Hi, we want a tracked patrol robot for our guarding business. It follows stored routes round parks, roof gardens and car parks at night. It has to find people in the dark, record video, light them up, flash a warning and let a guard in the control room talk with them. We'll build 20 a year, and our own technicians will look after them on site with hand tools. That includes changing the battery without a hoist.

It must get through 800 mm gates, stay within 1.3 m long and 1.4 m high, and weigh 125 kg at most. It should do walking pace, 5 km/h, turn on the spot, climb and park on one-in-four ramps, and get over 50 mm thresholds. A night is 10 hours: 8 standing on watch and 2 driving with the lights on. It has to be full again after 8 hours on charge. It works in rain, IP54. Leave us somewhere on the roof for 5 kg of extras.

It works among people. Touching someone with its front or back end must stop it, a person standing on either side must be able to reach a stop, and it must not drive while charging. If it dies, one person has to be able to free it and push it away on the flat. Our navigation software needs a 16-channel lidar with a clear view all round; it is 103.3 mm across and 72 mm high, with a 1/4-20 thread in its base. The robot also carries our net launcher, which has a 58 mm barrel. That must not fire unless someone has armed it at the robot, and the stop must disarm it.

**Design reasoning**

**What the rounds ask**

1. **Loads.** I size for 130 kg, the mass limit plus the extras: 1,275 N. A one-in-four ramp takes 309 N. With a tenth of the weight for rolling resistance, each track pulls 218 N.

2. **Energy.** I estimate 66 W on watch. Lit rounds add 89 W for lamps, beacon and brakes, and about 230 W to roll at 5 km/h (127.5 N × 1.4 m/s = 179 W at the tracks, through a gearbox at 92% and motor and driver at about 85%): 385 W. 8 × 66 + 2 × 385 = 1,298 Wh. A 25.6 V, 50 Ah pack (1,280 Wh) would fall 18 Wh short, so the robot carries 60 Ah: 1,536 Wh.

**Two drives between two tracks**

3. **One motor per track.** Running the tracks at different speeds steers the robot and turns it on the spot. The sprocket has 14 teeth at 30 mm pitch, so its pitch radius is 66.8 mm. The ramp asks 218 N × 66.8 mm = 14.6 N m. A turn at a friction of 0.7 asks 0.7 × 1,275 × 532 / (4 × 610) = 195 N, plus 64 N of rolling resistance, or 17 N m. The turn sizes the drive.

4. **Motor and gearbox.** A bought 1.43 N m motor through 20:1 at 92% gives 26 N m, and twice that at peak. 4,000 rpm / 20 × 420 mm is 5.0 km/h. The 2 N m brake holds 40 N m at the sprocket; the ramp needs 10.

5. **In line, not by chain.** A chain would let the motors lie anywhere, but it needs a guard and adjustment in the mud. In line, gearbox, motor, brake and encoder take 246 mm a side. The track plates stand 540 mm apart, which leaves 48 mm between the drives. A motor needs 34 mm to come off its gearbox, so it comes out with both tracks in place. The sprocket sits directly on the gearbox shaft. Two belt runs at 400 N and 778 N of peak pull stay below 1.6 kN; its bearings are rated 5 kN.

**Keeping the belt on and tight**

6. **Fixed rollers.** Five road rollers and a rear idler a side run on bolted axles. Sprung bogies would ride more softly, but add pivots in the dirt; at 5 km/h the rubber has to do. The price is shaking: the tread passes at 1,400 / 30 = 47 Hz. Machine screws therefore carry locking patches, and ribs stiffen the sensor deck.

7. **Guiding.** The belt's lugs run in grooves with about 2 mm of side play. The frame walls stand only 1 mm beside the belt, so their outlines stay inside its loop.

8. **Tension.** The front idler slides 30 mm on an M10 rod, with 9 mm kept for stretch. Slots in the outer wall let a spanner reach the nuts with the belt on.

**A frame that carries everything**

9. **Steel below, aluminium above.** The chassis is welded from steel tube, 40 × 40 × 2 mm, with a portal of 30 × 30 × 2 mm above it. If one cross tube carried the whole robot from its middle, it would see 637.5 N × 305 mm = 194 N m, or about 60 MPa at its vent hole; S235 yields at 235. Welded 6061 would be lighter but softens beside its welds. Above it, 30 mm slotted aluminium profile carries body, box and mast, and its roof slots take the extras.

10. **Battery above the belt.** Lying on the tray, the 14.4 kg pack would sit lower, but the belts, up to 272 mm high there, would block it sideways. On two runners with its base at 286 mm it draws out to the left, 14 mm above the belt. I reckon 9.2 litres for its 60 Ah, a fifth more than for 50 Ah. At 415 × 160 × 140 mm it has them, and 9 mm stay free under the box's carriers.

**Touching people**

11. **Bumpers.** At each end a 15 × 30 mm bar slides 20 mm on two rods. At full grip, 0.9 kN on a front bar's tip would give about 310 MPa at the rod screw of a 10 mm bar and bend it; 15 mm brings that down to 310 × (10 / 15)² = 138 MPa, against about 240 at which 6061-T6 yields. Switches see the rods move. A rubber safety edge trips by itself at the corners, where the rods would bind. Both are wired through the stop board to the motor drivers' limit inputs. A touch at either end opens those of both drivers, forward and reverse; if it barred only the way toward the touch, one track would run on in a turn. The guard in the control room then releases the way back.

12. **Speed near people.** I estimate that edge and stroke, 28 mm together, stop the robot from 0.3 m/s, which takes 23 mm. Where the rods bind, only the edge's 8 mm give. From 0.1 m/s the robot needs at most 23 × 0.1 / 0.3 = 7.7 mm, so that is its limit near people. It reverses no faster, and turns on the spot at 9° a second, at which the bumpers' corners, 637 mm from the middle, do 0.1 m/s. Ahead, a laser scanner and three sonars slow it to that within 1 m, which takes (1.4² − 0.1²) / 2 = 1.0 m/s².

13. **Stop, charging and launcher.** The stop button is on the mast's back, 905 mm up. One contact opens the main contactor's coil circuit; the other cuts drive torque and sets the brakes. The charging plug also opens the coil circuit. The launcher is fed through stop, watchdog, key switch and arming relay in series.

**Rain, cables and the view**

14. **Sealed units under a rain cover.** Sealing the whole body would need a floor with seals round the frame posts and cables. Instead the body is open below, and a gasketed box holds the computer and small units. Three plugs connect it; with them and four mount screws undone it slides out through the left hatch.

15. **Mast.** The lidar tops it, above everything else. The video camera sits in the drum below and the thermal camera in the pedestal. Cables run down inside a 50 mm tube, through a seven-way gland in the roof. Two conduits link body and chassis.

**Making 20 a year**

- Chassis and track frames: S235, laser-cut, bent, sawn or turned, then welded and powder-coated. Flat plates and straight tubes need no tooling.
- Body and shield: 2 and 3 mm 5052 sheet with flat or single-curved faces, welded. A moulded shell would need large moulds for 20 sets.
- Wheels, sprockets, axles: 6061-T6, turned, the sprockets then milled; wheels and sprockets are hard-anodised.
- Mast shells, cups, bezel, launcher arm: PA12 printed from powder, which forms their bosses, ledges and curved seats without a tool.
- Side and rear plates: 4 mm polycarbonate, routed, with 7 mm holes for M5 screws so that they can grow.
- Visor: 3 mm acrylic, bent hot.
- Bought: belts, drives, bearings, battery, drivers, sensors, lamps, connectors.

**Order of assembly**

1. Weld and coat chassis, track frames, sensor deck, body and shield.
2. Fit wheels, gearboxes and sprockets to the track frames; bolt these on with four M10 a side; fit and tension the belts.
3. Fit power units, then motors.
4. Fit bumper slides, sensor deck and panel, hoop and bumper bars.
5. Build the upper frame and lower the body over it.
6. Slide in the electronics box, wired and shut on the bench; close the hatches.
7. Slide in the battery and strap it.
8. Fit shield, side plates, roof rails, beacon, mast, launcher and visor.

**Against the brief**

Not yet in the model: the side edges. They hold up its release.

- 800 mm gates: met, 729 mm over the safety edges.
- Length and height: met, 1,160 mm and 1,250 mm.
- 125 kg: met on paper. The pieces add up to about 115 kg, and the side edges will add about 1 kg; to be weighed.
- 5 km/h: 5.04 km/h at the motor's rated speed, which leaves no margin; to be tested.
- Turning, ramp, parking: met by calculation. Turn and ramp take 17 and 14.6 of the drive's 26 N m, parking 10 of the brake's 40.
- 50 mm thresholds: to be tested. The guard hoop is lowest ahead of the tracks, at 70 mm. A higher kerb hits it or the bumper.
- 10-hour night: met on estimated loads, 1,298 of 1,536 Wh, with 15% left when new; the pack's maker has to confirm its size. Cold and age eat into the 15%: the pack is to be tested in frost, and replaced once it holds less than 1,298 Wh. Recharge: a night takes 1,298 Wh / 25.6 V = 50.7 Ah, or 7.2 h from an outside 7 A charger with the isolator off; whether the 0.8 h left is enough for the current to taper off is to be tested. With the isolator on, the 66 W of the watch take 2.6 A of the 7, and charging lasts 11.5 h.
- IP54: to be tested.
- 5 kg of extras: drives and brakes are sized for it, and 78 mm of each roof rail is free between mast and beacon; the fixing is to be tested.
- Stored routes: lidar, inertial sensor and computer are aboard for your software; to be tested with it.
- Upkeep with hand tools: belts, wheels, motors and electronics box are held by screws and nuts alone; reaching them with the body on is to be tried.
- Battery change with hand tools: met, but slow. With a handle at each end, two people lift 7.2 kg each and need no hoist. The left side plate hangs down to 315 mm, in the battery's way; its eight screws, the plugs of lamp and battery, and the straps come off first.
- Stop on touch: at the front and back ends met in the circuit, which stops both tracks; to be tested. That the edge's 8 mm are enough from 0.1 m/s isn't shown: the 7.7 mm rest on my estimate for level ground. The distance has to be measured, also down a ramp, and the speed limit lowered if it exceeds 8 mm. Missed along the sides, which have no contact sensing. Each needs a safety edge that stays within the bumpers' width, 25 mm beyond the track beams, and stops both tracks as the bumpers do. How it covers the belt's ends, and how its lead crosses the belt's loop, has to be worked out.
- Reachable stop: met, 365 mm in from either side, little more than half an arm's length.
- Stop, charging lockout, launcher arming: met in the circuit, to be tested on each robot.
- Pushing it by hand: to be tested, about 140 N with both brake levers lifted.
- Lidar view and launcher barrel: met. The lidar's window has its middle 38 mm above the drum cap; a beam 15° down drops only 78 × tan 15° = 21 mm to the cap's rim, and passes well over the rest. A 58.2 mm slit collar clamps the barrel.
- Finding, filming, lighting, warning and talking: a thermal and a video camera, three lamps, a beacon, a speaker and a microphone are aboard; their range is to be tested.

design.py (build123d, millimetres) builds the pieces and their assembly, and ends with product, the parts list, where each made piece names the folder of its shop programs. Its other words: bodies: what moves as one, the first standing still; joins: how the copies of a body hold; joints: a tree, each at 0 in the pose drawn; stops: copies that meet at the end of a range; couples: gears, screws, belts and cables; rolls: how it runs on the floor; springs: their two ends; cables: drawn only; order: each copy with the way it comes from, and how far; show: about six seconds of the product at work; along: threaded on before the wire is fixed; yearly: how many are made in a year; spec: the ratings, loads, sizes and flows of such a product; drives: what moves each axis; tools: tool points with their payload; tolerances: datums, sizes and fits that matter, by piece. Part 1 of 4:

FILE: design.py
"""Tracked outdoor patrol robot. It faces -y; its own left is +x."""

import math
from collections import defaultdict
from contextlib import contextmanager

from build123d import *


# ---- Track unit; places are (y, z) ----
TRACK_X = 305  # middle of each belt
BELT_W, BELT_PITCH, BELT_LINKS = 60, 30, 62
CARCASS, CORD, TREAD = 8, 5, 12  # belt's body, its cords above the inner face, its blocks
LUG_H, LUG_W, LUG_BASE, LUG_TIP = 12, 16, 14, 8  # drive lugs, each on a steel core across the cords
SPROCKET, SPROCKET_TEETH, SPROCKET_W, SPROCKET_HUB = (140, 233), 14, 20, 48
SPROCKET_R = SPROCKET_TEETH * BELT_PITCH / (2 * math.pi) - CORD
SPOKES, SPOKE_W, WINDOW_IN, WINDOW_OUT = 5, 14, 27, 41
DISC_D, DISC_T = 154, 4
LUG_GUIDE_D, LUG_GUIDE_T = 120, 3  # closes the sprocket's gaps inboard
IDLER, IDLER_R = (-368, 112), 62
ROLLER_R, ROLLER_PITCH, WHEEL_W = 35, 133, 44
GROOVE_W, GROOVE_DEEP = 20, 13  # clears the lugs
ROLLERS = [(k * ROLLER_PITCH, ROLLER_R + CARCASS + TREAD) for k in range(-2, 3)]
TAIL = (350, 88)  # rear idler, the same wheel as a roller
SPAN, PLATE_T, BEAM_T, BEAM_TOP = 62, 4, 3, 150  # clear width between track plate and beam wall
PLATE_X = TRACK_X - SPAN / 2 - PLATE_T  # face that bolts to the chassis
BEAM_X = TRACK_X + SPAN / 2 + BEAM_T  # beam's outer face
WEB_FRONT, WEB_REAR = -295, 262
KEEL = [(-400, 70, 25), (-295, 30, 30), (285, 30, 30), (380, 68, 20), (380, 100, 15)]  # lower edge of plate and beam; it lies inside the belt's loop, so the belt's edges run free
STAYS, STAY_D, STAY_BORE = [(84, 114), (148, 132)], 16, 8.5
SIGHT_HOLES = [(-187, 130), (-150, 130)]
GUARD_SCREWS, GUARD_T = [(260, 127), (325, 124)], 2
TENSION_TRAVEL, TAKE_UP, TAB_Y, TAB_T = 30, 9, -240, 5  # take-up: what is left for the belt to stretch
TAB_Z, SPANNER_SLOT, SPANNER_LOW = (86, 130), 17, 95  # a 16 mm spanner swings 80 degrees on either nut, clear of the belt
YOKE_BACK, YOKE_T, YOKE_W, YOKE_H, YOKE_R, TENSION_ROD = 69, 5, 60, 35, 8, 90
PLATE_WINDOWS, WINDOW_SIZE = [(y, 105) for y in (-135, 0, 240)], (110, 54)  # mud falls out
WHEEL_FIT, IDLER_HOLES = 0.02, (20, 68, 6)  # interference at the outer rings, which have C3 play; bore, circle and count
AXLE_D, AXLE_BORE, AXLE_COLLAR, AXLE_HEAD, AXLE_BOLT = 15, 10.5, 20, 24, 90  # at 35 N m the bolt presses 150 MPa beside the tension slot
STACK, LEAD_IN = SPAN - 0.4, 1  # axles and stays go freely between the coated walls, which their bolts then draw in
SMALL_BEARING = (15, 21.4, 35, 11)  # 6202: bore, parting of the rings, outside, width
FRAME_BOLTS = (-160, -60, 40, 240)

# ---- Drive, along x from the middle outward ----
GEARBOX_D, GEARBOX_L, GEARBOX_FLANGE, GEAR_RATIO = 80, 110, 14, 20
GEARBOX_SPIGOT, GEARBOX_NOSE, GEARBOX_PCD = 70, 18, 85  # face of a size 80 planetary gearbox, 4 x M6
GEARBOX_SHAFT, GEARBOX_COLLAR, SHAFT_L, SHAFT_THREAD = 22, 35, 36, 22
SHOULDER_X = TRACK_X - SPROCKET_W / 2 - LUG_GUIDE_T
KEY_W, KEY_L, KEYWAY = 6, 32, 13.8  # DIN 6885 for 22 mm; keyway: reach from the axis. The hub's flank bears 36 MPa at the rated torque, 73 at the peak
SMALL_KEYWAY = (9.3, 5)  # DIN 6885 for 14 mm: reach from the axis, width
MOTOR_D, MOTOR_L, MOTOR_FLANGE, MOTOR_PCD, MOTOR_SPIGOT = 76, 92, 80, 90, 70  # face of an 80 mm motor
MOTOR_X, MOTOR_DRAW = PLATE_X - GEARBOX_L, 34  # draw: it frees the motor's shaft; the two motors stand 48 apart
BRAKE_L, BRAKE_NECK, ENCODER_L = 32, 6, 12
LEVER_L, LEVER_LIFT = 150, 35  # the brake's hand release, reached under the rear skirt; both lifted, 140 N push the robot

TUBE, TUBE_WALL, CHASSIS_Z, TRAY_T = 40, 2, 144, 2
CHASSIS_TOP, RAIL_X = CHASSIS_Z + TUBE, PLATE_X - TUBE / 2
CHASSIS_FRONT, CHASSIS_REAR, TRAY_REAR = -325, 350, 410
CROSS_Y = (CHASSIS_FRONT + TUBE / 2, -10, CHASSIS_REAR - TUBE / 2)
SLEEVE_D, VENT_Z = 20, 15
RIVET_HOLE, RIVET_HEAD = 7, 1  # M5 blind rivet nuts in the tubes' walls
TRAY_WINDOW, TRAY_WINDOW_Y = (340, 230), -160  # a straight driver reaches the portal beam from below
PORTAL, PORTAL_Y, PORTAL_TOP = 30, -230, 425
DECK_BACK, RIB_Z, CLIP_Y = CHASSIS_FRONT - RIVET_HEAD, PORTAL_TOP - PORTAL - RIVET_HEAD, PORTAL_Y - PORTAL / 2 - RIVET_HEAD  # what seats on those nuts

# ---- Bumpers and hoop ----
BAR_T, BAR_H, BAR_FLAT, BAR_R, BAR_RISE = 15, 30, 222, 133, 8  # rise: bar's middle off its rods; between the pads it bears 2.7 kN, and the belts grip with 0.9
BAR_ANGLE = 58  # the ends clear the belts by 5 at full stroke and full take-up
EDGE_DEEP, EDGE_LEAD = 20, (-150, BAR_RISE)  # where the safety edge's lead passes the bar
FRONT_BAR_Y, REAR_BAR_Y, BUMPER_TRAVEL = -544, 546, 20  # inner faces
ARM, ARM_X, BUFFER_T = 30, 209, 6  # the rubber pad on each arm's tip ends the stroke, and stands proud of the guide
ARM_START = BUMPER_TRAVEL + BUFFER_T  # from the bar to the arm's tip
SEAT, SEAT_HOLES = (36, 100, 6), (15, 55, 85)  # steel pad on the tray for each arm
FRONT_SEAT_Y, REAR_SEAT_Y = CHASSIS_FRONT + TUBE, CHASSIS_REAR - TUBE
FRONT_ARM_BOLTS, REAR_ARM_BOLTS = [FRONT_SEAT_Y + y for y in SEAT_HOLES[::2]], [REAR_SEAT_Y + y for y in SEAT_HOLES[1:]]
ROD_D, ROD_L, ROD_DROP = 10, 118, 11  # drop: rod's axis under the arm
REAR_ARM_X = ARM_X - ROD_DROP - ARM / 2  # the rear arms lie inboard of their rods, level with the bar
GUIDE_H, FRONT_GUIDE_L, REAR_GUIDE_L, GUIDE_SCREWS = 22, 20, 36, 19
COLLAR_L, SPRING_D, SPRING_WIRE, SPRING_FITTED, SPRING_FREE, SPRING_COILS = 10, 14, 1.2, 44, 70, 12
REAR_GUIDE_AT = ARM_START + FRONT_GUIDE_L + COLLAR_L + SPRING_FITTED
GUIDE_SCREWS_AT = (ARM_START + FRONT_GUIDE_L / 2, REAR_GUIDE_AT + 10)
SWITCH_AT, SWITCH_GAP = 24, 0.5  # along the rear guide, and off the rod
HOOP_D, HOOP_WALL, HOOP_R, HOOP_X, HOOP_Y, HOOP_TOP, HOOP_FOOT, HOOP_END, HOOP_BOLT = 20, 2, 40, 235, -503, 258, 80, -305, -320
CLAMP_H, CLAMP_W, CLAMP_L, CLAMP_CAP, CLAMP_SCREWS, CLAMP_SEATS = 20, 38, 39, 14, 28, (-6, 6)

# ---- Shield and sensor panel: arcs about one upright axis ----
NOSE_Y, NOSE_R, NOSE_ANGLE, SKIN = -233, 250, 67, 2
SHIELD_BOTTOM, SHIELD_DIP, SHIELD_SLOPE = 295, 573, 30  # dip: top edge in the middle, from where it rises rearward
SHELF_Z, SHELF_SCREWS = 563, (-385, -290)
SHELF_HOLES = [(-72, -277), (0, -277)]
PANEL_BOTTOM, PANEL_TOP, PANEL_SCREW_Z, PANEL_SCREWS = 125, 234, 226, (-42, -8, 8, 42)
DECK_Z, DECK_RIB_X = 210, 72  # a rib under each side of the deck
DECK_SCREWS, DECK_ROWS = 13, (-12, 8)  # four screws round each rib's heel: off the rib, and over the cross tube's middle
DECK_RIB_EDGE = [(-455, 204), (-385, 192, 20)]  # tip and knee of the rib's lower edge, which passes over the sonars' leads
DECK_EDGE, TAB_R = NOSE_R - 9, NOSE_R - SKIN - 0.2
DECK_SCREW_Z, JUNCTION_SCREWS, SCANNER_SCREWS, DECK_HOLES = CHASSIS_Z + TUBE / 2, (-55, 55), (-20, 20), [(160, -352)]
PORT_Z, PORT_D, PORT_ANGLE, PORT_SCREW, PORT_DEEP = 179, 48, 28, 8.7, 40
SPEAKER_Z, SPEAKER_D, SPEAKER_PCD, SPEAKER_HOLE = 468, 136, 121, 112
BEZEL_D, BEZEL_PCD, BEZEL_Y = 158, 147, -492
BACKING_Y = BEZEL_Y + 35  # rear of the ring inside the shield
SCANNER_Y, JUNCTION_Y = -440, -350
HOOD_W, HOOD_H, HOOD_FRONT, HOOD_REAR, HOOD_T, HOOD_FOOT = 114, 77, -420, -300, 1.5, 22
HOOD_SCREWS, DEPTH_CAMERA_Y = (-372, -315), -378
LAMP_L, LAMP_H, LAMP_DEEP, LAMP_SCREW = 162, 42, 58, 46
FRONT_LAMP, SIDE_LAMP = (0, -360, 692), (277, -340, 548)  # middles of their fronts
LAMP_FOOT_H = FRONT_LAMP[2] - LAMP_H / 2 - SHELF_Z - SKIN - HOOD_H
CONDUIT_X, CONDUIT_D, CONDUIT_Z, CLIP_X = 223, 28, (215, 495), 197
CONDUIT_Y = CLIP_Y - CONDUIT_D / 2 - 2
RIB_SCREWS = (-150, 0, 150)

# ---- Body ----
BODY_X, BODY_FRONT, BODY_REAR, SHOULDER, ROOF, ROOF_X = 242, -307, 433, 671, 722, 194
TROUGH_X, TROUGH_Z, CHEEK_BOTTOM, SKIRT = 155, 698, 473, 290
SKIN_EDGE = [(BODY_FRONT, CHEEK_BOTTOM), (-275, CHEEK_BOTTOM, 10), (-250, 440, 10), (20, 440, 20), (170, SKIRT, 20), (BODY_REAR, SKIRT)]
SIDE_T, SIDE_HATCH_Y, SIDE_HATCH_TOP, SIDE_HATCH_LAP = 3, (-128, 308), 626, 20  # flush hatch behind the left side plate
HATCH_W, HATCH_H, HATCH_Z, HATCH_LAP = 320, 200, 425, 24
SWITCH_Z, SWITCH_X, SWITCH_DEEP, FUSE_X = 590, 110, 47, {"board": -55, "converter": 48, "charge": 78}
WALL_GROMMET, MICROPHONE = (0, 515), (60, 515)
UPSTAND_X, UPSTAND_SCREWS = 94, [(34, 719), (53, 709)]  # the recess wall rises between the rails; its two screws take an option
PLASTIC_T, SIDE_PLATE_X = 4, 309
SIDE_PLATE = [(-307, 643, 45), (-307, 315, 40), (-5, 315, 30), (78, 383, 30), (430, 383, 35), (430, 643, 15)]
BRACKET_Y, BRACKET_Z, BRACKET_OUT, BRACKET_IN, BRACKET_LIP, BRACKET_T = (-227, -22, 150, 385), 468, 103, 20, 24, 2  # out, in: screw spacings
REAR_PLATE_W, REAR_PLATE_Z, REAR_PLATE_GAP, REAR_PLATE_SCREWS = 444, (635, 728), 16, (165, (652, 680))
VISOR_R, VISOR_ANGLE, VISOR_CROWN, VISOR_T, VISOR_Y = 610, 24.8, 794, 3, (-368, -90)
TIE_D, TIE_L, TIE_Y, TIE_Z, TIE_SCREW, VISOR_SCREW = 10, 452, (-343, -125), 737, 14, 22.4  # visor screw: degrees from the crown

# ---- Upper frame of 30 x 30 slotted profile ----
PROFILE, PROFILE_X, PROFILE_SLOT, PROFILE_LIP, PROFILE_CORE, PROFILE_THREAD = 30, 111, 8.2, 2.1, 6.8, 27
SUNK = {8: (8.4, 14, 9), 6: (6.6, 11, 10)}  # bolt: hole, counterbore and its depth; the head seats on the core, at 155 MPa, not on the slot's lips
RAIL_FRONT, RAIL_TOP, REAR_POST_Y = -353, TROUGH_Z + PROFILE, CROSS_Y[2]
RECESS_Y = PORTAL_Y - PROFILE / 2 - SKIN  # recess wall, against the front posts
CARRIER_Z, SHIELD_ARM_L = 450, 155

# ---- Electrics ----
BATTERY, LEDGE, RUNNER, RUNNER_T = (415, 160, 140), (14, 120, 10), 20, 3  # a ledge at each end of its base; it slides on two angles
BATTERY_Y, BATTERY_Z = PORTAL_Y + PORTAL / 2 + RUNNER_T + 2 + BATTERY[1] / 2, 286  # it draws straight out, 14 over the left belt
RUNNER_Y, RUNNER_Z = [BATTERY_Y + s * (BATTERY[1] / 2 + 2 + RUNNER_T) for s in (-1, 1)], BATTERY_Z - RUNNER_T
STOP_X, STOP_H, STOP_T = BATTERY[0] / 2 + LEDGE[0] + 0.5, 25, 3  # outer faces of the bars under the runners
STRAP_W, STRAP_LIP, STRAP_SCREWS, STRAP_SCREW_Z = 90, 15, 50, 272
PLUG_AT, PLUG_SIZE, PLUG_NOSE = (-60, 50), (30, 50, 24), (20, 40, 16)  # the battery's plug: y of its outlet, height over the base
DRIVER, DRIVER_AT = (130, 80, 36), (147, 255)
CONVERTER, CONVERTER_AT = (74, 74, 32), (0, 255)
CONTACTOR_AT, FUSE_AT, BUSBAR_AT, EARS, SOCKET_H = (60, 55), (160, 55), (-100, 55), 35, 6
JUNCTION, REAR_JUNCTION_Y = (130, 30, 26), 378
DRIVER_SOCKETS = {"plus": (-50, 25), "minus": (-30, 25), "link": (45, 25), "motor": (-30, -25), "feedback": (30, -25)}
CONVERTER_SOCKETS = {"plus": (-25, -20), "minus": (-25, 20), "out": (25, 0)}
CONTACTOR, CONTACTOR_SOCKETS = (54, 50, 60), {"in": (15, 12), "left": (-15, 12), "right": (-15, -12), "coil": (15, -12)}
FUSE, FUSE_SOCKETS = (54, 36, 30), {"in": (15, 0), "out": (-15, 0)}
BUSBAR, BUSBAR_SOCKETS = (54, 44, 24), {"in": (-17, -11), "charge": (0, -11), "left": (17, -11), "right": (-17, 11), "board": (0, 11), "converter": (17, 11)}
BOX_X, BOX_Y, BOX_H, BOX_LIP, MOUNT_H, MOUNT_Y = 160, (-75, 255), 105, 20, 20, (-25, 236)
BOX_MID, BOX_L = sum(BOX_Y) / 2, BOX_Y[1] - BOX_Y[0]
BOX_Z = CARRIER_Z + PROFILE / 2 + MOUNT_H
PORTS, BOX_PORT_Z = {"front": -20, "mast": 76, "rear": 170}, BOX_Z + 68  # three plugs face the side hatch; undone, the box draws out
BULKHEAD, BULKHEAD_DEEP, ELBOW_X, ELBOW_D, ELBOW_REACH, CORES_PITCH = 40, 14, 48, 36, 30, 8  # thread, and its reach inside; the plug's outlet, off the wall
FOAM_T, FOAM_GAP, LIMITERS = 3, 2, {4: 8, 5: 10}  # foam is squeezed by a third; outsides of the rings that set its gap
BOARD, BOARD_T, BOARD_AT, BOARD_HOLES, BOARD_RISE = (130, 110), 1.6, (65, 165), (120, 100), 10
BOARD_ROWS = {47: ("beacon", "right driver", "rear bumper", "supply", "left driver", "contactor"),
              -47: ("right lamp", "front lamp", "left lamp", "front sensors", "stop button", "launcher")}
BOARD_PLUGS = {name: (x, y) for y, row in BOARD_ROWS.items() for x, name in zip((-47, -31, -14, 14, 31, 47), row)} | {"computer": (57, 0), "key switch": (57, -20)}
UNITS = {"Computer": ((140, 110, 38), (-78, 165)), "Ethernet switch": ((100, 56, 25), (-95, 76)), "Mobile router": ((85, 60, 25), (-95, 14)),
         "Lidar interface": ((86, 66, 26), (-5, -37)), "Audio amplifier": ((80, 50, 22), (70, 78)), "Fuse block": ((120, 46, 28), (45, 24)),
         "Inertial sensor": ((44, 36, 14), (-10, 80))}  # size, place

# ---- Mast ----
MAST_Y, ROOF_PLATE_T, ROOF_PLATE_Y, ROOF_SCREWS = 76, 6, (-60, 160), (7, 140)
MAST_FOOT = RAIL_TOP + ROOF_PLATE_T
POST_D, POST_WALL, FLANGE_D, FLANGE_T, FLANGE_PCD = 50, 3, 88, 6, 72
PEDESTAL_X, PEDESTAL_WALL, PEDESTAL_SEAM, PEDESTAL_TOP = 56, 3, 812, 967
FOOT_Y, HEAD_Y, HEAD_KNEE, HEAD_FACE = (-22, 136), (-50, 200), (842, 864), 32  # front and rear; half width of the front face
FOOT_SCREWS, SEAM_SCREW_X, SEAM_SCREW_Z = (46, (-12, 126)), 44, 803
MAST_PLATE_T, MAST_PLATE_SCREWS = 3, (44, (7, 186))
MAST_PLATE = [(38, -54), (74, -22), (76, 196), (46, 224)]
THERMAL_Z, THERMAL_FRAME, THERMAL_SCREWS = 932, (60, 70, 928), (50, 60)
THERMAL_OPENING, THERMAL_FACE = (37, 34), (46, 44)  # the camera's sealed face presses a foam ring behind the opening
LEDGE_Z, LEDGE_SCREWS, LAUNCHER_CABLE = THERMAL_Z - THERMAL_FACE[1] / 2, [(s * 28, -18) for s in (1, -1)], (125, 868)
THERMAL_Y = HEAD_Y[0] + PEDESTAL_WALL + FOAM_GAP
NECK_D, NECK_TOP, DRUM_D, DRUM_WALL, DRUM_TOP, CAP_D, CAP_H = 136, 1001, 148, 3, 1142, 156, 36
DRUM_SCREWS, DRUM_SCREW_Z, CAP_PCD = (-48, 48, 132, 228), 1012, 134
FRAME_ANGLE, FRAME_Z, FRAME_SCREW_ANGLE, FRAME_SCREW_Z = 39, (1004, 1133), 33.5, (1013, 1124)
PANE_T, PANE_LAP, TAPE_T = 2, 2.6, 1
WINDOW_W, WINDOW_Z, CAMERA_Y, CAMERA_Z = 44, (1026, 1114), -41, 1018  # the camera's y is from the drum's axis
NECK_Z, DRUM_IN, CAMERA_SCREWS = PEDESTAL_TOP + MAST_PLATE_T, DRUM_D / 2 - DRUM_WALL, [(-9, CAMERA_Y), (9, CAMERA_Y)]
LIDAR_D, LIDAR_BANDS, LIDAR_PINS, LIDAR_PLUG = 103.3, (19, 38, 15), 88.9, 59  # base, window, top
LAUNCHER, LAUNCHER_TILT, BARREL_D = (150, -72, 871), 12, 58
LAUNCHER_HOOD_Z, LAUNCHER_HOOD_Y, LAUNCHER_HOOD_X = 921, (18, 78), 194
CRADLE_Y, CRADLE_W, CRADLE_LOW, CRADLE_SLIT, CRADLE_JAW, CRADLE_CLAMP = 48, 40, 797, 1, 12, 805  # the launcher's arm; half its slit, a jaw and its screw's height
CRADLE_SCREWS = [(CRADLE_Y + y, z) for y in (12, -12) for z in (907, 885)]
SPARE_SCREW, SIDE_SCREWS = (82, 934), [(-6, 827), (120, 827)]  # they blank the holes for options
BEACON, BEACON_Y, BEACON_Z, BEACON_SCREWS, BEACON_FEET = (330, 140, 58), 328, 782, 55, 80
BEACON_CABLE, LIDAR_CABLE = (-72, 178), (6, 14)  # the lidar's cable, and the hole that its plug passes
CABLE_SEAL = (15, 7)  # the hole and the lidar's plug each squeeze it by 1
ANTENNA_Y, STOP_Z = 185, 905  # the antenna stands on the mast plate; the stop button is on the mast's back, at hand from both sides

X, Y, Z = Vector(1, 0, 0), Vector(0, 1, 0), Vector(0, 0, 1)
UP = (Align.CENTER, Align.CENTER, Align.MIN)
SIDES = (1, -1)
PITCH = {3: 0.5, 4: 0.7, 5: 0.8, 6: 1, 8: 1.25, 10: 1.5}
CLEAR = {3: 3.4, 4: 4.5, 5: 5.5, 6: 6.6, 8: 9, 10: 11}
CLINCH = {4: (5.4, 7.9, 2), 5: (6.4, 8.7, 2), 6: (8.7, 11, 4)}  # self-clinching nuts: hole, body, height
PILOT = 2.7  # for 3.5 tapping screws
GROMMETS = {25: (19, 31), 12: (5, 14.5)}  # hole: bore, outside
GLAND_HOLE, GLAND_D, GLAND_LANES = 40, 48, 20  # split gland for seven cables: its hole, its outside, the circle of six
PANEL_NUTS = {40: (46, 1.5), 22: (27, 1.5), 16: (19, 1), 12: (15, 1)}  # thread: flats, pitch


# ---- Sketches and features that many pieces use ----
def across(x):
    """Sketch plane of (y, z) at x; it extrudes toward +x."""
    return Plane.YZ.offset(x)


def facing(y):
    """Sketch plane of (x, z) at y; it extrudes toward -y."""
    return Plane.XZ.offset(-y)


def level(z):
    return Plane.XY.offset(z)


def polar(r, degrees):
    return r * math.cos(math.radians(degrees)), r * math.sin(math.radians(degrees))


def circle_of(d, count=4, start=45):
    return [polar(d / 2, start + 360 * k / count) for k in range(count)]


def corners(w, h):
    return [(a * w / 2, b * h / 2) for a in SIDES for b in SIDES]


def mirrored(half):
    """A whole outline from its right half."""
    return [*half, *[(-p[0], *p[1:]) for p in reversed(half)]]


def outward(degrees):
    """Level direction, so many degrees from straight ahead toward +x."""
    return Vector(*polar(1, degrees - 90))


def on_nose(degrees, z, r=NOSE_R):
    return Vector(0, NOSE_Y, z) + outward(degrees) * r


def profile(plane, points):
    """A closed outline; a third number rounds that corner."""
    if sum(a[0] * b[1] - b[0] * a[1] for a, b in zip(points, [*points[1:], points[0]])) < 0:
        points = points[::-1]
    with BuildSketch(plane) as sketch:
        Polygon(*[p[:2] for p in points], align=None)
        for p in points:
            if len(p) > 2 and p[2]:
                fillet(sketch.vertices().sort_by_distance((p[0], p[1], 0))[0], p[2])
    return sketch.sketch


def oblong(plane, w, h, r=0, at=(0, 0)):
    return profile(plane, [(at[0] + a * w / 2, at[1] + b * h / 2, r) for a, b in ((1, 1), (-1, 1), (-1, -1), (1, -1))])


def rounds(plane, d, points=((0, 0),), bore=0):
    with BuildSketch(plane) as sketch:
        with Locations(*points):
            Circle(d / 2)
            if bore:
                Circle(bore / 2, mode=Mode.SUBTRACT)
    return sketch.sketch


def folded(plane, path, t, r=None):
    """Section of bent sheet: the metal lies left of the path, and each bend has the inside radius r."""
    r, path = r or t, [Vector(*p) for p in path]
    ways = [(b - a).normalized() for a, b in zip(path, path[1:])]
    near, far = [], []
    for p, a, b in zip(path, [ways[0], *ways], [*ways, ways[-1]]):
        q, turn = p + Z.cross(a + b) * (t / (1 + a.dot(b))), a.cross(b).Z
        radii = (0, 0) if abs(turn) < 1e-6 else (r + t, r) if turn > 0 else (r, r + t)
        near.append((p.X, p.Y, radii[0]))
        far.append((q.X, q.Y, radii[1]))
    return profile(plane, near + far[::-1])


def turned(points):
    """Revolves (radius, z) points about z."""
    revolve(profile(Plane.XZ, points), axis=Axis.Z)


def holes(d, way, depth, points):
    with Locations(*[Location(Plane(Vector(p), z_dir=way)) for p in points]):
        Cylinder(d / 2, depth, align=UP, mode=Mode.SUBTRACT)


def tapped(m, way, depth, points):
    """Blind thread, drilled three pitches deeper."""
    holes(m, way, depth, points)
    holes(round(m - PITCH[m] + 0.01, 1), way, depth + 3 * PITCH[m], points)


def pierce(plane, d, depth, points):
    extrude(rounds(plane, d, points), amount=depth, mode=Mode.SUBTRACT)


def box_tube(plane, size, wall, length):
    extrude(oblong(plane, size, size, 1.5 * wall), amount=length)
    extrude(oblong(plane, size - 2 * wall, size - 2 * wall, 0.5 * wall), amount=length, mode=Mode.SUBTRACT)


def bush(d, bore, length, edge=0.4):
    with BuildPart() as part:
        turned([(bore / 2, 0), (d / 2 - edge, 0), (d / 2, edge), (d / 2, length - edge), (d / 2 - edge, length), (bore / 2, length)])
    return part.part


def wrapped(radius, t, outline):
    """Sheet rolled about z, with edges square to it. The outline's x is the length along the outside from straight ahead."""
    flat = outline.face()
    with BuildPart() as drum:
        Cylinder(radius, 2000, rotation=(0, 0, 90))
    skin = drum.faces().filter_by(GeomType.CYLINDER)[0]
    edges = []
    for edge in flat.outer_wire().order_edges():
        a, b = edge @ 0, edge @ 1
        spots = [outward(math.degrees(p.X / radius)) * radius + Z * p.Y for p in (edge @ (k / 24) for k in range(25))]
        straight = edge.geom_type == GeomType.LINE
        edges.append(Edge.make_line(spots[0], spots[-1]) if straight and abs(a.X - b.X) < 1e-6
                     else Edge.make_three_point_arc(spots[0], spots[12], spots[-1]) if straight and abs(a.Y - b.Y) < 1e-6 else Edge.make_spline(spots))
    face = min(skin.split_by_perimeter(Wire(edges), Keep.BOTH), key=lambda f: f.area)
    return Solid.thicken(face, -t)


# ---- Track unit ----
def belt_path():
    """The belt's inner face: the wheels in turn, and the angle at which it leaves each."""
    wheels = [(*SPROCKET, SPROCKET_R), (*IDLER, IDLER_R), (*ROLLERS[0], ROLLER_R), (*ROLLERS[-1], ROLLER_R), (*TAIL, ROLLER_R)]
    pairs = zip(wheels, [*wheels[1:], wheels[0]])
    return wheels, [math.degrees(math.atan2(b[1] - a[1], b[0] - a[0]) - math.acos((a[2] - b[2]) / math.dist(a[:2], b[:2]))) for a, b in pairs]


def belt_loop(rise):
    """A line round the wheels, so far above the belt's inner face; it starts where the belt leaves the sprocket."""
    wheels, leaves = belt_path()
    spot = lambda wheel, degrees: Vector(*wheel[:2]) + Vector(*polar(wheel[2] + rise, degrees))
    edges = []
    for k, wheel in enumerate(wheels):
        after, on, off = wheels[(k + 1) % len(wheels)], leaves[k], leaves[(k + 1) % len(wheels)]
        edges += [Edge.make_line(spot(wheel, on), spot(after, on)), Edge.make_three_point_arc(spot(after, on), spot(after, on + (off - on) % 360 / 2), spot(after, off))]
    return Wire(edges)


def make_track_belt():
    base, top = CARCASS - CORD, CARCASS - CORD + TREAD
    with BuildPart() as block:  # x along the belt, y inward, z across
        extrude(profile(Plane.ZY, mirrored([(BELT_W / 2 - 1, 2 - base), (BELT_W / 2 - 1, 5 - top), (16, -top)])), amount=BELT_PITCH / 2, both=True)
        extrude(profile(level(-BELT_W / 2), mirrored([(13, 2 - base), (11.5, -top)])), amount=BELT_W, mode=Mode.INTERSECT)
        with BuildSketch(facing(1 - top)):
            RegularPolygon(10.5, 6)
            RegularPolygon(8.5, 6, mode=Mode.SUBTRACT)
        extrude(amount=1, mode=Mode.SUBTRACT)
    with BuildPart() as lug:
        loft([oblong(facing(CORD - 2), LUG_BASE + 1, LUG_W), oblong(facing(CORD + LUG_H), LUG_TIP, LUG_W - 3)], ruled=True)
    cord = belt_loop(CORD)
    links = [Location(Plane(cord @ (k / BELT_LINKS), cord % (k / BELT_LINKS), Z)) for k in range(BELT_LINKS)]
    with BuildPart() as belt:
        extrude(Face(belt_loop(CARCASS), [belt_loop(0)]), amount=BELT_W / 2, both=True)
        add([link * block.part for link in links] + [link * lug.part for link in links])
        extrude(oblong(level(-BELT_W), 1000, 10, at=(0, -5)), amount=2 * BELT_W, mode=Mode.SUBTRACT)  # the blocks flatten on the floor
    return belt.part


def tension_slot(plane):
    return oblong(plane, TENSION_TRAVEL + 10, CLEAR[10], 5, (IDLER[0] + TENSION_TRAVEL / 2 - TAKE_UP, IDLER[1]))


def make_track_plate():
    y, z = SPROCKET
    with BuildPart() as plate:
        extrude(profile(Plane.XY, [*KEEL, (285, CHASSIS_TOP, 15), (y + 72, CHASSIS_TOP, 15), (y + 40, z + 54, 35), (y - 50, z + 54, 35), (y - 80, CHASSIS_TOP, 15),
                                   (-200, CHASSIS_TOP, 15), (-240, BEAM_TOP + 8, 15), (KEEL[0][0], BEAM_TOP + 8, 25)]), amount=PLATE_T)
        pierce(Plane.XY, CLEAR[10], PLATE_T, [*ROLLERS, TAIL, *[(b, CHASSIS_Z + TUBE / 2) for b in FRAME_BOLTS]])
        pierce(Plane.XY, CLEAR[8], PLATE_T, STAYS)
        pierce(Plane.XY, GEARBOX_SPIGOT + 0.3, PLATE_T, [SPROCKET])
        extrude(rounds(Plane.XY.shift_origin((y, z, 0)), CLEAR[6], circle_of(GEARBOX_PCD)), amount=PLATE_T, mode=Mode.SUBTRACT)
        pierce(Plane.XY, CLINCH[6][0], PLATE_T, [(HOOP_BOLT, HOOP_FOOT)])
        extrude([oblong(Plane.XY, *WINDOW_SIZE, 15, p).face() for p in PLATE_WINDOWS], amount=PLATE_T, mode=Mode.SUBTRACT)
        extrude(tension_slot(Plane.XY), amount=PLATE_T, mode=Mode.SUBTRACT)
    return plate.part


def spanner_slots(plane):
    """A slot beside each tension nut; the tongue between them is welded to the tab."""
    front, rear, top = TAB_Y - 1, TAB_Y + TAB_T + 1, BEAM_TOP + 5
    return profile(plane, [(front - SPANNER_SLOT, top), (front - SPANNER_SLOT, SPANNER_LOW, 5), (front, SPANNER_LOW, 5), (front, TAB_Z[1], 2),
                           (rear, TAB_Z[1], 2), (rear, SPANNER_LOW, 5), (rear + SPANNER_SLOT, SPANNER_LOW, 5), (rear + SPANNER_SLOT, top)])


def make_left_track_beam():
    inner, low = TRACK_X - SPAN / 2, BEAM_TOP - 10
    with BuildPart() as beam:
        extrude(folded(facing(400), [(BEAM_X, 0), (BEAM_X, BEAM_TOP), (inner, BEAM_TOP)], BEAM_T), amount=820)
        extrude(profile(across(inner), [*KEEL, (330, low, 15), (WEB_REAR, low, 2), (WEB_REAR, BEAM_TOP + 5), (WEB_FRONT, BEAM_TOP + 5), (WEB_FRONT, low, 2), (KEEL[0][0], low, 20)]),
                amount=SPAN + BEAM_T, mode=Mode.INTERSECT)
        wall = across(BEAM_X - BEAM_T)
        pierce(wall, CLEAR[10], BEAM_T, [*ROLLERS, TAIL])
        pierce(wall, CLEAR[8], BEAM_T, [*STAYS, *SIGHT_HOLES])
        pierce(wall, CLINCH[6][0], BEAM_T, GUARD_SCREWS)
        extrude(tension_slot(wall), amount=BEAM_T, mode=Mode.SUBTRACT)
        extrude(spanner_slots(across(TRACK_X)), amount=BEAM_X - TRACK_X, mode=Mode.SUBTRACT)
    return beam.part


def make_right_track_beam():
    with BuildPart() as beam:
        add(mirror(make_left_track_beam(), Plane.YZ, mode=Mode.PRIVATE))
    return beam.part


def make_tension_tab():
    with BuildPart() as tab:
        extrude(oblong(Plane.XY, SPAN, TAB_Z[1] - TAB_Z[0], at=(0, IDLER[1] - sum(TAB_Z) / 2)), amount=TAB_T)
        pierce(Plane.XY, CLEAR[10], TAB_T, [(0, 0)])
    return tab.part


def make_idler_yoke():
    w, back = YOKE_W / 2, YOKE_BACK + YOKE_T
    with BuildPart() as yoke:  # the axle lies along x through the origin
        extrude(folded(level(-YOKE_H / 2), [(w, -YOKE_H / 2), (w, back), (-w, back), (-w, -YOKE_H / 2)], YOKE_T, YOKE_R), amount=YOKE_H)
        pierce(across(-w), AXLE_HEAD + 0.4, YOKE_W, [(0, 0)])
        holes(10.2, Y, YOKE_T, [(0, YOKE_BACK, 0)])
    return yoke.part


def make_belt_guard():
    with BuildPart() as guard:
        extrude(profile(Plane.XY, [(232, 110, 5), (232, 212, 5), (250, 212, 10), (372, 110, 5)]), amount=GUARD_T)
        pierce(Plane.XY, CLEAR[6], GUARD_T, GUARD_SCREWS)
    return guard.part


def wheel_section(r):
    """Half section of a roller or idler, from its middle to one face."""
    _, _, seat, width = SMALL_BEARING
    seat, face = (seat - WHEEL_FIT) / 2, WHEEL_W / 2
    return [(r - GROOVE_DEEP, GROOVE_W / 2 - 1.5), (r, GROOVE_W / 2), (r, face - 1.5), (r - 1.5, face), (seat + 0.6, face), (seat, face - 0.6), (seat, face - width), (15, face - width)]


def wheel(r):
    half = wheel_section(r)
    with BuildPart() as part:
        turned([*half, *[(a, -b) for a, b in reversed(half)]])
    return part.part


def make_roller():
    return wheel(ROLLER_R)


def make_idler():
    d, circle, count = IDLER_HOLES
    with BuildPart() as idler:
        add(wheel(IDLER_R))
        pierce(level(-WHEEL_W / 2), d, WHEEL_W, circle_of(circle, count))
    return idler.part


def collar_section(length):
    """Head of an axle or its spacer, from the wall's side; its step meets a bearing's inner ring only."""
    r, step = AXLE_HEAD / 2, AXLE_COLLAR / 2
    return [(r - LEAD_IN, 0), (r, LEAD_IN), (r, length - 1), (step, length - 1), (step, length)]


def axle_section():
    """Outside of the hollow axle, from its head; it ends inside the spacer."""
    r, head, end = (AXLE_D - 0.02) / 2, (SPAN - WHEEL_W) / 2, STACK - 1
    return [*collar_section(head), (r, head), (r, end - 0.5), (r - 0.5, end)]


def make_wheel_axle():
    outside = axle_section()
    with BuildPart() as axle:
        turned([(AXLE_BORE / 2, 0), *outside, (AXLE_BORE / 2, outside[-1][1])])
    return axle.part


def spacer_section():
    return collar_section(STACK - (SPAN + WHEEL_W) / 2)


def make_axle_spacer():
    outside, bore = spacer_section(), (AXLE_D + 0.2) / 2
    with BuildPart() as spacer:
        turned([(bore, 0), *outside, (bore, outside[-1][1])])
    return spacer.part


def make_distance_tube():
    return bush(AXLE_COLLAR, AXLE_D + 0.2, WHEEL_W - 2 * SMALL_BEARING[3])  # it carries the bolt's load past the balls


def make_beam_stay():
    return bush(STAY_D, STAY_BORE, STACK, 0.5)


# ---- Drive: each piece lies along z, which is the robot's x ----
def sprocket_gap():
    root, mouth = SPROCKET_R - LUG_H - 1, SPROCKET_R + 8
    return profile(Plane.XY, [(root, -LUG_TIP / 2 - 0.8, 3.5), (mouth, -LUG_BASE / 2 - 3.4), (mouth, LUG_BASE / 2 + 3.4), (root, LUG_TIP / 2 + 0.8, 3.5)])


def keyway(play=0):
    return oblong(Plane.XY, KEYWAY, KEY_W + play, at=(KEYWAY / 2, 0))


def make_sprocket():
    back, end = TRACK_X - SPROCKET_W / 2, BEAM_X - BEAM_T
    with BuildPart() as sprocket:
        hub, bore, top = SPROCKET_HUB / 2, GEARBOX_SHAFT / 2, end - back
        turned([(bore + 0.5, 0), (SPROCKET_R, 0), (SPROCKET_R, SPROCKET_W), (hub, SPROCKET_W), (hub, top - 0.5), (hub - 0.5, top), (bore, top), (bore, 0.5)])
        extrude([sprocket_gap().rotate(Axis.Z, 360 * k / SPROCKET_TEETH).face() for k in range(SPROCKET_TEETH)], amount=SPROCKET_W, mode=Mode.SUBTRACT)
        with BuildSketch() as windows:
            Circle(WINDOW_OUT)
            Circle(WINDOW_IN, mode=Mode.SUBTRACT)
            with PolarLocations(WINDOW_OUT / 2 + 5, SPOKES):
                Rectangle(WINDOW_OUT, SPOKE_W, mode=Mode.SUBTRACT)
            fillet(windows.vertices(), 4.5)
        extrude(amount=SPROCKET_W, mode=Mode.SUBTRACT)
        extrude(keyway(), amount=top, mode=Mode.SUBTRACT)
    return sprocket.part


def make_sprocket_disc():
    with BuildPart() as disc:
        extrude(rounds(Plane.XY, DISC_D, bore=CLEAR[8]), amount=DISC_T)
    return disc.part


def make_lug_guide():
    with BuildPart() as guide:
        extrude(rounds(Plane.XY, LUG_GUIDE_D, bore=GEARBOX_SHAFT + 0.3) - keyway(0.4), amount=LUG_GUIDE_T)
    return guide.part


def make_gearbox_case():
    spigot, seal = GEARBOX_SPIGOT / 2 - 0.03, GEARBOX_COLLAR / 2 + 0.05
    with BuildPart() as case:  # the output face lies on z = 0
        for z in (-GEARBOX_FLANGE, -GEARBOX_L):
            extrude(oblong(level(z), MOTOR_FLANGE, MOTOR_FLANGE, 8), amount=GEARBOX_FLANGE)
        turned([(0, GEARBOX_NOSE), (spigot - 1, GEARBOX_NOSE), (spigot, GEARBOX_NOSE - 1), (spigot, -1), (GEARBOX_D / 2 - 1, -1), (GEARBOX_D / 2 - 1, -GEARBOX_L), (0, -GEARBOX_L)])
        holes(MOTOR_SPIGOT, Z, 3.5, [(0, 0, -GEARBOX_L)])
        holes(2 * seal, -Z, GEARBOX_NOSE + 10, [(0, 0, GEARBOX_NOSE)])
        holes(44, -Z, 30, [(0, 0, -10)])
        holes(24, Z, GEARBOX_L - 40, [(0, 0, -GEARBOX_L)])
        holes(26, Z, 6, [(0, 0, -GEARBOX_L + 20)])
        pierce(Plane.XY, 6, -GEARBOX_FLANGE, circle_of(GEARBOX_PCD))
        pierce(level(-GEARBOX_L), 5, GEARBOX_FLANGE, circle_of(MOTOR_PCD))
    return case.part


def make_gearbox_output():
    r, collar, shoulder = GEARBOX_SHAFT / 2 - 0.01, GEARBOX_COLLAR / 2, SHOULDER_X - PLATE_X
    end = shoulder + SHAFT_L
    with BuildPart() as shaft:
        turned([(0, -39.9), (21.95, -39.9), (21.95, -10.1), (collar, -10.1), (collar, shoulder), (r, shoulder), (r, end - 0.5), (r - 0.5, end), (0, end)])
        extrude(oblong(level(end - KEY_L - 2), KEY_W, KEY_W - 0.04, at=(KEYWAY - 0.3 - KEY_W / 2, 0)), amount=KEY_L)  # its key, 6 h9 as sold, drawn as one with the shaft
        holes(8, -Z, SHAFT_THREAD, [(0, 0, end)])
    return shaft.part


def make_gearbox_input():
    end = 5 - GEARBOX_L
    with BuildPart() as hub:
        turned([(7, end), (11.95, end), (11.95, end + 15.1), (12.95, end + 15.1), (12.95, end + 20.9), (11.95, end + 20.9), (11.95, -40.5), (0, -40.5), (0, end + 28), (7, end + 28)])
        extrude(oblong(level(end), *SMALL_KEYWAY, at=(SMALL_KEYWAY[0] / 2, 0)), amount=26, mode=Mode.SUBTRACT)  # DIN 6885 keyway
    return hub.part


def make_motor_case():
    with BuildPart() as case:  # the mounting face lies on z = 0
        turned([(7.55, 3), (MOTOR_SPIGOT / 2 - 0.03, 3), (MOTOR_SPIGOT / 2 - 0.03, 0), (MOTOR_D / 2, 0), (MOTOR_D / 2, -MOTOR_L), (5.05, -MOTOR_L), (5.05, 14 - MOTOR_L), (23, 14 - MOTOR_L), (23, -14), (7.55, -14)])
        extrude(oblong(Plane.XY, MOTOR_FLANGE, MOTOR_FLANGE, 8) - rounds(Plane.XY, 60), amount=-8)
        pierce(Plane.XY, CLEAR[5], -8, circle_of(MOTOR_PCD))
        extrude(oblong(across(MOTOR_D / 2 - 2), 20, 20, 4, (0, 22 - MOTOR_L)), amount=12)  # power socket
    return case.part


def make_motor_rotor():
    with BuildPart() as rotor:
        turned([(0, 30), (7, 30), (7, 4), (7.5, 4), (7.5, -14.15), (12, -14.15), (12, -19), (22.5, -19), (22.5, 19 - MOTOR_L), (10, 19 - MOTOR_L), (10, 14.15 - MOTOR_L),
                (5, 14.15 - MOTOR_L), (5, -MOTOR_L - BRAKE_L - 8), (0, -MOTOR_L - BRAKE_L - 8)])
        extrude(oblong(level(7), 4, 4.96, at=(7, 0)), amount=20)  # its key, 5 h9 as sold, drawn as one with the shaft
    return rotor.part


def make_motor_brake():
    with BuildPart() as brake:
        turned([(5.2, 0), (MOTOR_D / 2 - 3, 0), (MOTOR_D / 2 - 3, -BRAKE_NECK), (MOTOR_D / 2, -BRAKE_NECK), (MOTOR_D / 2, 1 - BRAKE_L), (MOTOR_D / 2 - 1, -BRAKE_L), (5.2, -BRAKE_L)])
        extrude(oblong(across(MOTOR_D / 2 - 2), 14, 14, 3, (0, -18)), amount=10)  # socket for brake, Hall sensors and encoder
    return brake.part


def make_brake_lever():
    with BuildPart() as lever:  # a cam ring in the brake's neck; its arm lies along x
        extrude(rounds(level(0.1 - BRAKE_NECK), MOTOR_D + 4), amount=BRAKE_NECK - 0.2)
        extrude(oblong(level(0.1 - BRAKE_NECK), LEVER_L, 16, 6, (LEVER_L / 2, 0)), amount=BRAKE_NECK - 0.2)
        pierce(Plane.XY, MOTOR_D - 5.8, -BRAKE_NECK, [(0, 0)])
    return lever.part


def make_motor_encoder():
    with BuildPart() as encoder:
        turned([(5.2, 0), (22, 0), (22, 2 - ENCODER_L), (20, -ENCODER_L), (0, -ENCODER_L), (0, -9), (5.2, -9)])
    return encoder.part


# ---- Chassis ----
def tray_units():
    """Screw places of what stands on the tray."""
    drivers = [(s * DRIVER_AT[0] + a, DRIVER_AT[1]) for s in SIDES for a in (-DRIVER[0] / 2 - 7, DRIVER[0] / 2 + 7)]
    return drivers + [(CONVERTER_AT[0], CONVERTER_AT[1] + s * (CONVERTER[1] / 2 + 7)) for s in SIDES] + [(x + s * EARS, y) for x, y in (CONTACTOR_AT, FUSE_AT, BUSBAR_AT) for s in SIDES]


def arm_bolts():
    return [(s * x, y) for s in SIDES for x, bolts in ((ARM_X, FRONT_ARM_BOLTS), (REAR_ARM_X, REAR_ARM_BOLTS)) for y in bolts]


def make_tray():
    with BuildPart() as tray:
        extrude(oblong(Plane.XY, 2 * RAIL_X, TRAY_REAR - CHASSIS_FRONT - 10, 10, (0, (TRAY_REAR + CHASSIS_FRONT + 10) / 2)), amount=TRAY_T)
        pierce(Plane.XY, CLINCH[4][0], TRAY_T, tray_units())
        pierce(Plane.XY, CLEAR[4], TRAY_T, [(x, REAR_JUNCTION_Y) for x in JUNCTION_SCREWS])
        pierce(Plane.XY, CLEAR[6], TRAY_T, arm_bolts())
        extrude(oblong(Plane.XY, *TRAY_WINDOW, 20, (0, TRAY_WINDOW_Y)), amount=TRAY_T, mode=Mode.SUBTRACT)
        pierce(Plane.XY, 18, TRAY_T, [(s * PROFILE_X, REAR_POST_Y) for s in SIDES])  # for the driver
        pierce(Plane.XY, 12, TRAY_T, [(s * 190, 140) for s in SIDES])  # drains
    return tray.part


def make_side_rail():
    with BuildPart() as rail:
        box_tube(facing(CHASSIS_REAR), TUBE, TUBE_WALL, CHASSIS_REAR - CHASSIS_FRONT)
        pierce(across(-TUBE / 2), SLEEVE_D + 0.2, TUBE, [(y, 0) for y in FRAME_BOLTS])
    return rail.part


def make_rail_sleeve():
    with BuildPart() as sleeve:
        add(bush(SLEEVE_D, 0, TUBE + 3, 0.8))
        tapped(10, Z, 20, [(0, 0, 0)])
    return sleeve.part


def cross_tube():
    box_tube(across(TUBE / 2 - RAIL_X), TUBE, TUBE_WALL, 2 * RAIL_X - TUBE)


def post_seats(size):
    """Bolt holes for two posts in a box tube's top, and driver holes under them."""
    holes(CLEAR[8], -Z, size / 2, [(s * PROFILE_X, 0, size / 2) for s in SIDES])
    holes(16, Z, size / 2, [(s * PROFILE_X, 0, -size / 2) for s in SIDES])


def deck_screws(middle=DECK_SCREW_Z):
    return [(s * DECK_RIB_X + k * DECK_SCREWS, middle + z) for s in SIDES for k in SIDES for z in DECK_ROWS]


def make_front_cross_tube():
    with BuildPart() as tube:
        cross_tube()
        holes(RIVET_HOLE, Y, TUBE / 2, [(x, -TUBE / 2, z) for x, z in deck_screws(0)])
    return tube.part


def make_middle_cross_tube():
    with BuildPart() as tube:
        cross_tube()
        holes(5, Z, TUBE / 2, [(0, 0, 0)])  # vent
    return tube.part


def make_rear_cross_tube():
    with BuildPart() as tube:
        cross_tube()
        post_seats(TUBE)
    return tube.part


def make_upright():
    with BuildPart() as upright:
        box_tube(Plane.XY, PORTAL, TUBE_WALL, PORTAL_TOP - PORTAL - CHASSIS_TOP)
        holes(5, Y, PORTAL / 2, [(0, 0, VENT_Z)])  # vent
    return upright.part


def make_portal_beam():
    with BuildPart() as beam:
        box_tube(across(-RAIL_X - PORTAL / 2), PORTAL, TUBE_WALL, 2 * RAIL_X + PORTAL)
        post_seats(PORTAL)
        holes(RIVET_HOLE, Z, PORTAL / 2, [(x, 0, -PORTAL / 2) for x in RIB_SCREWS])
        holes(RIVET_HOLE, Y, PORTAL / 2, [(s * CLIP_X, -PORTAL / 2, 0) for s in SIDES])
    return beam.part


# ---- Bumpers: y runs inward from the bar's inner face, z = 0 is the rods' axis ----
def bumper_band(inner, outer, angle=BAR_ANGLE):
    """Plan of what lies between two depths ahead of the bar's inner face."""
    spot = lambda s, depth, a: (s * (BAR_FLAT + polar(BAR_R + depth, a)[1]), BAR_R - polar(BAR_R + depth, a)[0])
    with BuildSketch() as plan:
        with BuildLine():
            for depth in (inner, outer):
                Line(spot(-1, depth, 0), spot(1, depth, 0))
            for s in SIDES:
                Line(spot(s, inner, angle), spot(s, outer, angle))
                for depth in (inner, outer):
                    ThreePointArc(spot(s, depth, 0), spot(s, depth, angle / 2), spot(s, depth, angle))
        make_face()
    return plan.sketch


def make_bumper_bar():
    with BuildPart() as bar:
        extrude(Pos(0, 0, BAR_RISE) * bumper_band(0, BAR_T), amount=BAR_H / 2, both=True)
        pierce(facing(0), CLEAR[6], BAR_T, [*[(s * ARM_X, 0) for s in SIDES], EDGE_LEAD])
    return bar.part


def make_bumper_edge():
    with BuildPart() as edge:
        extrude(Pos(0, 0, BAR_RISE) * bumper_band(BAR_T, BAR_T + EDGE_DEEP), amount=BAR_H / 2, both=True)
        nose = [e for e in edge.edges() if abs(abs(e.center().Z - BAR_RISE) - BAR_H / 2) < 0.01 and (e.center().Y < -BAR_T - EDGE_DEEP + 0.01 or e.geom_type == GeomType.CIRCLE and e.radius > BAR_R + EDGE_DEEP)]
        fillet(nose, 12)
        extrude(Pos(0, 0, BAR_RISE) * bumper_band(BAR_T + 6, BAR_T + EDGE_DEEP - 6, BAR_ANGLE - 3), amount=7, both=True, mode=Mode.SUBTRACT)  # its contact chain lies in here
        pierce(facing(-BAR_T), 11.5, 4, [(s * ARM_X, 0) for s in SIDES])  # the rubber gives over the screws' heads; drawn as recesses
    return edge.part


def make_bumper_rod():
    with BuildPart() as rod:
        add(bush(ROD_D - 0.08, 0, ROD_L, 0.6))
        tapped(6, Z, 14, [(0, 0, 0)])
    return rod.part


def guide(length, screws_at):
    extrude(oblong(facing(length), ARM, GUIDE_H), amount=length)
    pierce(facing(length), ROD_D + 0.1, length, [(0, 0)])
    pierce(level(-GUIDE_H / 2), CLEAR[4], GUIDE_H, [(s * GUIDE_SCREWS / 2, screws_at) for s in SIDES])


def make_front_guide():
    with BuildPart() as block:
        guide(FRONT_GUIDE_L, GUIDE_SCREWS_AT[0] - ARM_START)
    return block.part


def make_rear_guide():
    with BuildPart() as block:
        guide(REAR_GUIDE_L, GUIDE_SCREWS_AT[1] - REAR_GUIDE_AT)
        holes(8, X, ARM, [(-ARM / 2, SWITCH_AT, 0)])  # M8 x 1 for the switch, from either side
    return block.part


def make_bumper_spring():
    with BuildPart() as spring:  # drawn as the sleeve that its coils fill when fitted
        extrude(rounds(Plane.XY, SPRING_D, bore=SPRING_D - 2 * SPRING_WIRE), amount=SPRING_FITTED)
    return spring.part


def bumper_arm(bolts, way):
    """The guides sit on its -z face, and the bolts pass the given way."""
    end = max(bolts) + 12
    extrude(oblong(facing(end), ARM, ARM), amount=end - ARM_START)
    tapped(4, Z, 10, [(s * GUIDE_SCREWS / 2, y, -ARM / 2) for s in SIDES for y in GUIDE_SCREWS_AT])
    holes(CLEAR[6], way, ARM, [Y * y - way * ARM / 2 for y in bolts])


def make_front_arm():
    with BuildPart() as arm:
        bumper_arm([y - FRONT_BAR_Y for y in FRONT_ARM_BOLTS], Z)
        tapped(5, -Z, 12, [(0, HOOP_Y - FRONT_BAR_Y + b, ARM / 2) for b in CLAMP_SEATS])
    return arm.part


def make_rear_arm():
    with BuildPart() as arm:
        bumper_arm([REAR_BAR_Y - y for y in REAR_ARM_BOLTS], X)
    return arm.part


def make_arm_pad():
    with BuildPart() as pad:
        extrude(oblong(Plane.XY, ARM, ARM, 2), amount=BUFFER_T)
    return pad.part


def make_arm_seat():
    with BuildPart() as seat:
        extrude(oblong(Plane.XY, *SEAT[:2], 2, (0, SEAT[1] / 2)), amount=SEAT[2])
        pierce(Plane.XY, 6, SEAT[2], [(0, y) for y in SEAT_HOLES])
    return seat.part


def hoop_path():
    half = [(HOOP_X, HOOP_END, HOOP_FOOT), (HOOP_X, HOOP_Y, HOOP_FOOT), (HOOP_X, HOOP_Y, HOOP_TOP)]
    return mirrored(half)

def make_guard_hoop():
    with BuildPart() as hoop:
        with BuildLine() as path:
            FilletPolyline(*hoop_path(), radius=HOOP_R)
        sweep(rounds(facing(HOOP_END), HOOP_D, [(HOOP_X, HOOP_FOOT)], HOOP_D - 2 * HOOP_WALL), path=path.wire())
        pierce(across(-PLATE_X), CLEAR[6], 2 * PLATE_X, [(HOOP_BOLT, HOOP_FOOT)])
    return hoop.part


def insert_section():
    r, length = HOOP_D / 2 - HOOP_WALL - 0.15, 2 * (HOOP_END - HOOP_BOLT)
    return [(r - 1, -length), (r, 1 - length), (r, 0), (HOOP_D / 2, 0), (HOOP_D / 2, 2.5), (HOOP_D / 2 - 0.5, 3)]


def make_hoop_insert():
    section = insert_section()
    with BuildPart() as insert:  # it closes the tube and bears the bolt's squeeze
        turned([(0, section[0][1]), *section, (0, section[-1][1])])
        holes(CLEAR[6], X, HOOP_D, [(-HOOP_D / 2, 0, HOOP_BOLT - HOOP_END)])
    return insert.part


def make_hoop_spacer():
    return bush(14, CLEAR[6], PLATE_X - HOOP_X - HOOP_D / 2)


def make_hoop_clamp():
    with BuildPart() as clamp:  # the tube stands on z, and the clamp reaches toward -x
        extrude(oblong(Plane.XY, CLAMP_L - 0.5, CLAMP_W, at=(-CLAMP_L / 2 - 0.25, 0)), amount=CLAMP_H)
        pierce(Plane.XY, HOOP_D, CLAMP_H, [(0, 0)])
        pierce(Plane.XY, CLEAR[5], CLAMP_H, [(ARM_X - HOOP_X, b) for b in CLAMP_SEATS])
        tapped(4, -X, 12, [(-0.5, s * CLAMP_SCREWS / 2, CLAMP_H / 2) for s in SIDES])
    return clamp.part


def make_hoop_clamp_cap():
    with BuildPart() as cap:
        extrude(oblong(Plane.XY, CLAMP_CAP - 0.5, CLAMP_W, at=(CLAMP_CAP / 2 + 0.25, 0)), amount=CLAMP_H)
        pierce(Plane.XY, HOOP_D, CLAMP_H, [(0, 0)])
        pierce(across(0), CLEAR[4], CLAMP_CAP, [(s * CLAMP_SCREWS / 2, CLAMP_H / 2) for s in SIDES])
    return cap.part


# ---- Sensor panel and shield ----
def along_nose(degrees):
    return NOSE_R * math.radians(degrees)


def nose_plan(plane, r, rear):
    """A plate that follows the nose at radius r; rear is the right half of its other edges."""
    with BuildSketch(plane) as plan:
        with BuildLine():
            ends = [tuple(on_nose(s * (NOSE_ANGLE - 3), 0, r))[:2] for s in SIDES]
            ThreePointArc(ends[0], (0, NOSE_Y - r), ends[1])
            Polyline(ends[0], (ends[0][0], rear[0][1]), *mirrored(rear), (ends[1][0], rear[0][1]), ends[1])
        make_face()
    return plan.sketch


def port_screws():
    return [s * a for s in SIDES for a in (PORT_SCREW, PORT_ANGLE + PORT_SCREW)]


def make_sensor_panel():
    end, notch, over = along_nose(NOSE_ANGLE), along_nose(49), CHASSIS_Z + 1
    with BuildPart() as panel:
        add(Pos(0, NOSE_Y) * wrapped(NOSE_R, SKIN, profile(Plane.XY, mirrored([(notch, PANEL_BOTTOM, 4), (notch, over, 4), (end, over, 4), (end, PANEL_TOP, 4)]))))  # notched for the arms
        for d, z, angles in ((PORT_D + 0.6, PORT_Z, (-PORT_ANGLE, 0, PORT_ANGLE)), (CLEAR[4], PORT_Z, port_screws()), (CLEAR[4], PANEL_SCREW_Z, PANEL_SCREWS)):
            for a in angles:
                holes(d, -outward(a), 8, [on_nose(a, z, NOSE_R + 1)])
    return panel.part


def make_sensor_deck():
    back = DECK_BACK - 2 * SKIN
    with BuildPart() as deck:
        extrude(nose_plan(level(DECK_Z), DECK_EDGE, [(190, back - 4), (190, back)]), amount=SKIN)
        extrude(folded(across(-190), [(DECK_BACK, CHASSIS_Z), (DECK_BACK, DECK_Z + SKIN), (back - 5, DECK_Z + SKIN)], SKIN), amount=380)
        for a in PANEL_SCREWS:
            radial = Plane((0, NOSE_Y, 0), outward(a), outward(a - 90))
            extrude(folded(radial, [(DECK_EDGE - 5, DECK_Z), (TAB_R, DECK_Z), (TAB_R, PANEL_TOP - 1)], SKIN), amount=9, both=True)
            holes(CLINCH[4][0], -outward(a), SKIN, [on_nose(a, PANEL_SCREW_Z, TAB_R)])
        pierce(facing(DECK_BACK), CLEAR[5], SKIN, deck_screws())
        pierce(level(DECK_Z), CLEAR[4], SKIN, [(x, SCANNER_Y) for x in SCANNER_SCREWS] + [(x, JUNCTION_Y) for x in JUNCTION_SCREWS])
        pierce(level(DECK_Z), 25, SKIN, DECK_HOLES)
    return deck.part


def make_deck_rib():
    heel, snipe, (tip, _) = DECK_BACK - SKIN, 2 * SKIN, DECK_RIB_EDGE[0]
    with BuildPart() as rib:  # stitch-welded under the deck and to its flange; the snipe clears the bend
        extrude(profile(Plane.XY, [(heel, CHASSIS_Z), (heel, DECK_Z - snipe), (heel - snipe, DECK_Z), (tip, DECK_Z), *DECK_RIB_EDGE, (heel - 6, CHASSIS_Z)]), amount=SKIN)
    return rib.part


def make_sensor_cup():
    face, back = NOSE_R + 2, NOSE_R + 2 - PORT_DEEP
    with BuildPart() as cup:  # it looks along -y from the nose's axis
        extrude(rounds(Plane.XY, 2 * (NOSE_R - SKIN), bore=2 * (NOSE_R - SKIN - 11)), amount=30, both=True)
        extrude(profile(facing(-back), mirrored([(8, -22), (46, -7, 5), (46, 7, 5), (8, 22)])), amount=PORT_DEEP, mode=Mode.INTERSECT)
        extrude(rounds(facing(-back), PORT_D), amount=PORT_DEEP)
        loft([rounds(facing(-face), PORT_D - 8), rounds(facing(-back - 14), 26)], mode=Mode.SUBTRACT)
        pierce(facing(-back), 22.3, 14, [(0, 0)])
        for s in SIDES:
            holes(PILOT, -outward(s * PORT_SCREW), 12, [outward(s * PORT_SCREW) * NOSE_R])
            holes(PILOT, -outward(s * PORT_SCREW), 5, [outward(s * PORT_SCREW) * (NOSE_R - 11)])
    return cup.part


def shield_outline():
    """The top edge is the nose cut by a slanting plane."""
    top = lambda a: SHIELD_DIP + NOSE_R * (1 - math.cos(math.radians(a))) * math.tan(math.radians(SHIELD_SLOPE))
    end, tip = along_nose(NOSE_ANGLE), 56
    with BuildSketch() as flat:
        with BuildLine():
            edge = Spline(*[(along_nose(a), top(a)) for a in range(-tip, tip + 1, 8)])
            for s, p in zip(SIDES, (edge @ 1, edge @ 0)):
                Spline(p, (s * (end - 16), 646), (s * end, 620), tangents=((s, 0.48), (0, -1)))
                FilletPolyline((s * end, 620), (s * end, SHIELD_BOTTOM), (0, SHIELD_BOTTOM), radius=38)
        make_face()
    return flat.sketch


def make_shield():
    with BuildPart() as shield:
        add(Pos(0, NOSE_Y) * wrapped(NOSE_R, SKIN, shield_outline()))
        for r in (NOSE_R - 20, NOSE_R + 5):  # the speaker's opening, square to the sheet
            with BuildSketch(facing(NOSE_Y - r)), Locations((0, SPEAKER_Z)):
                Ellipse((SPEAKER_HOLE / 2 + 3) * r / NOSE_R, SPEAKER_HOLE / 2 + 1)
        loft(mode=Mode.SUBTRACT)
        pierce(facing(NOSE_Y), 4, NOSE_R + 1, [(x, SPEAKER_Z + z) for x, z in circle_of(BEZEL_PCD, 4, 0)])
    return shield.part


def hood_screws():
    return [(s * (HOOD_W / 2 + HOOD_FOOT / 2 + 2), y) for s in SIDES for y in HOOD_SCREWS]
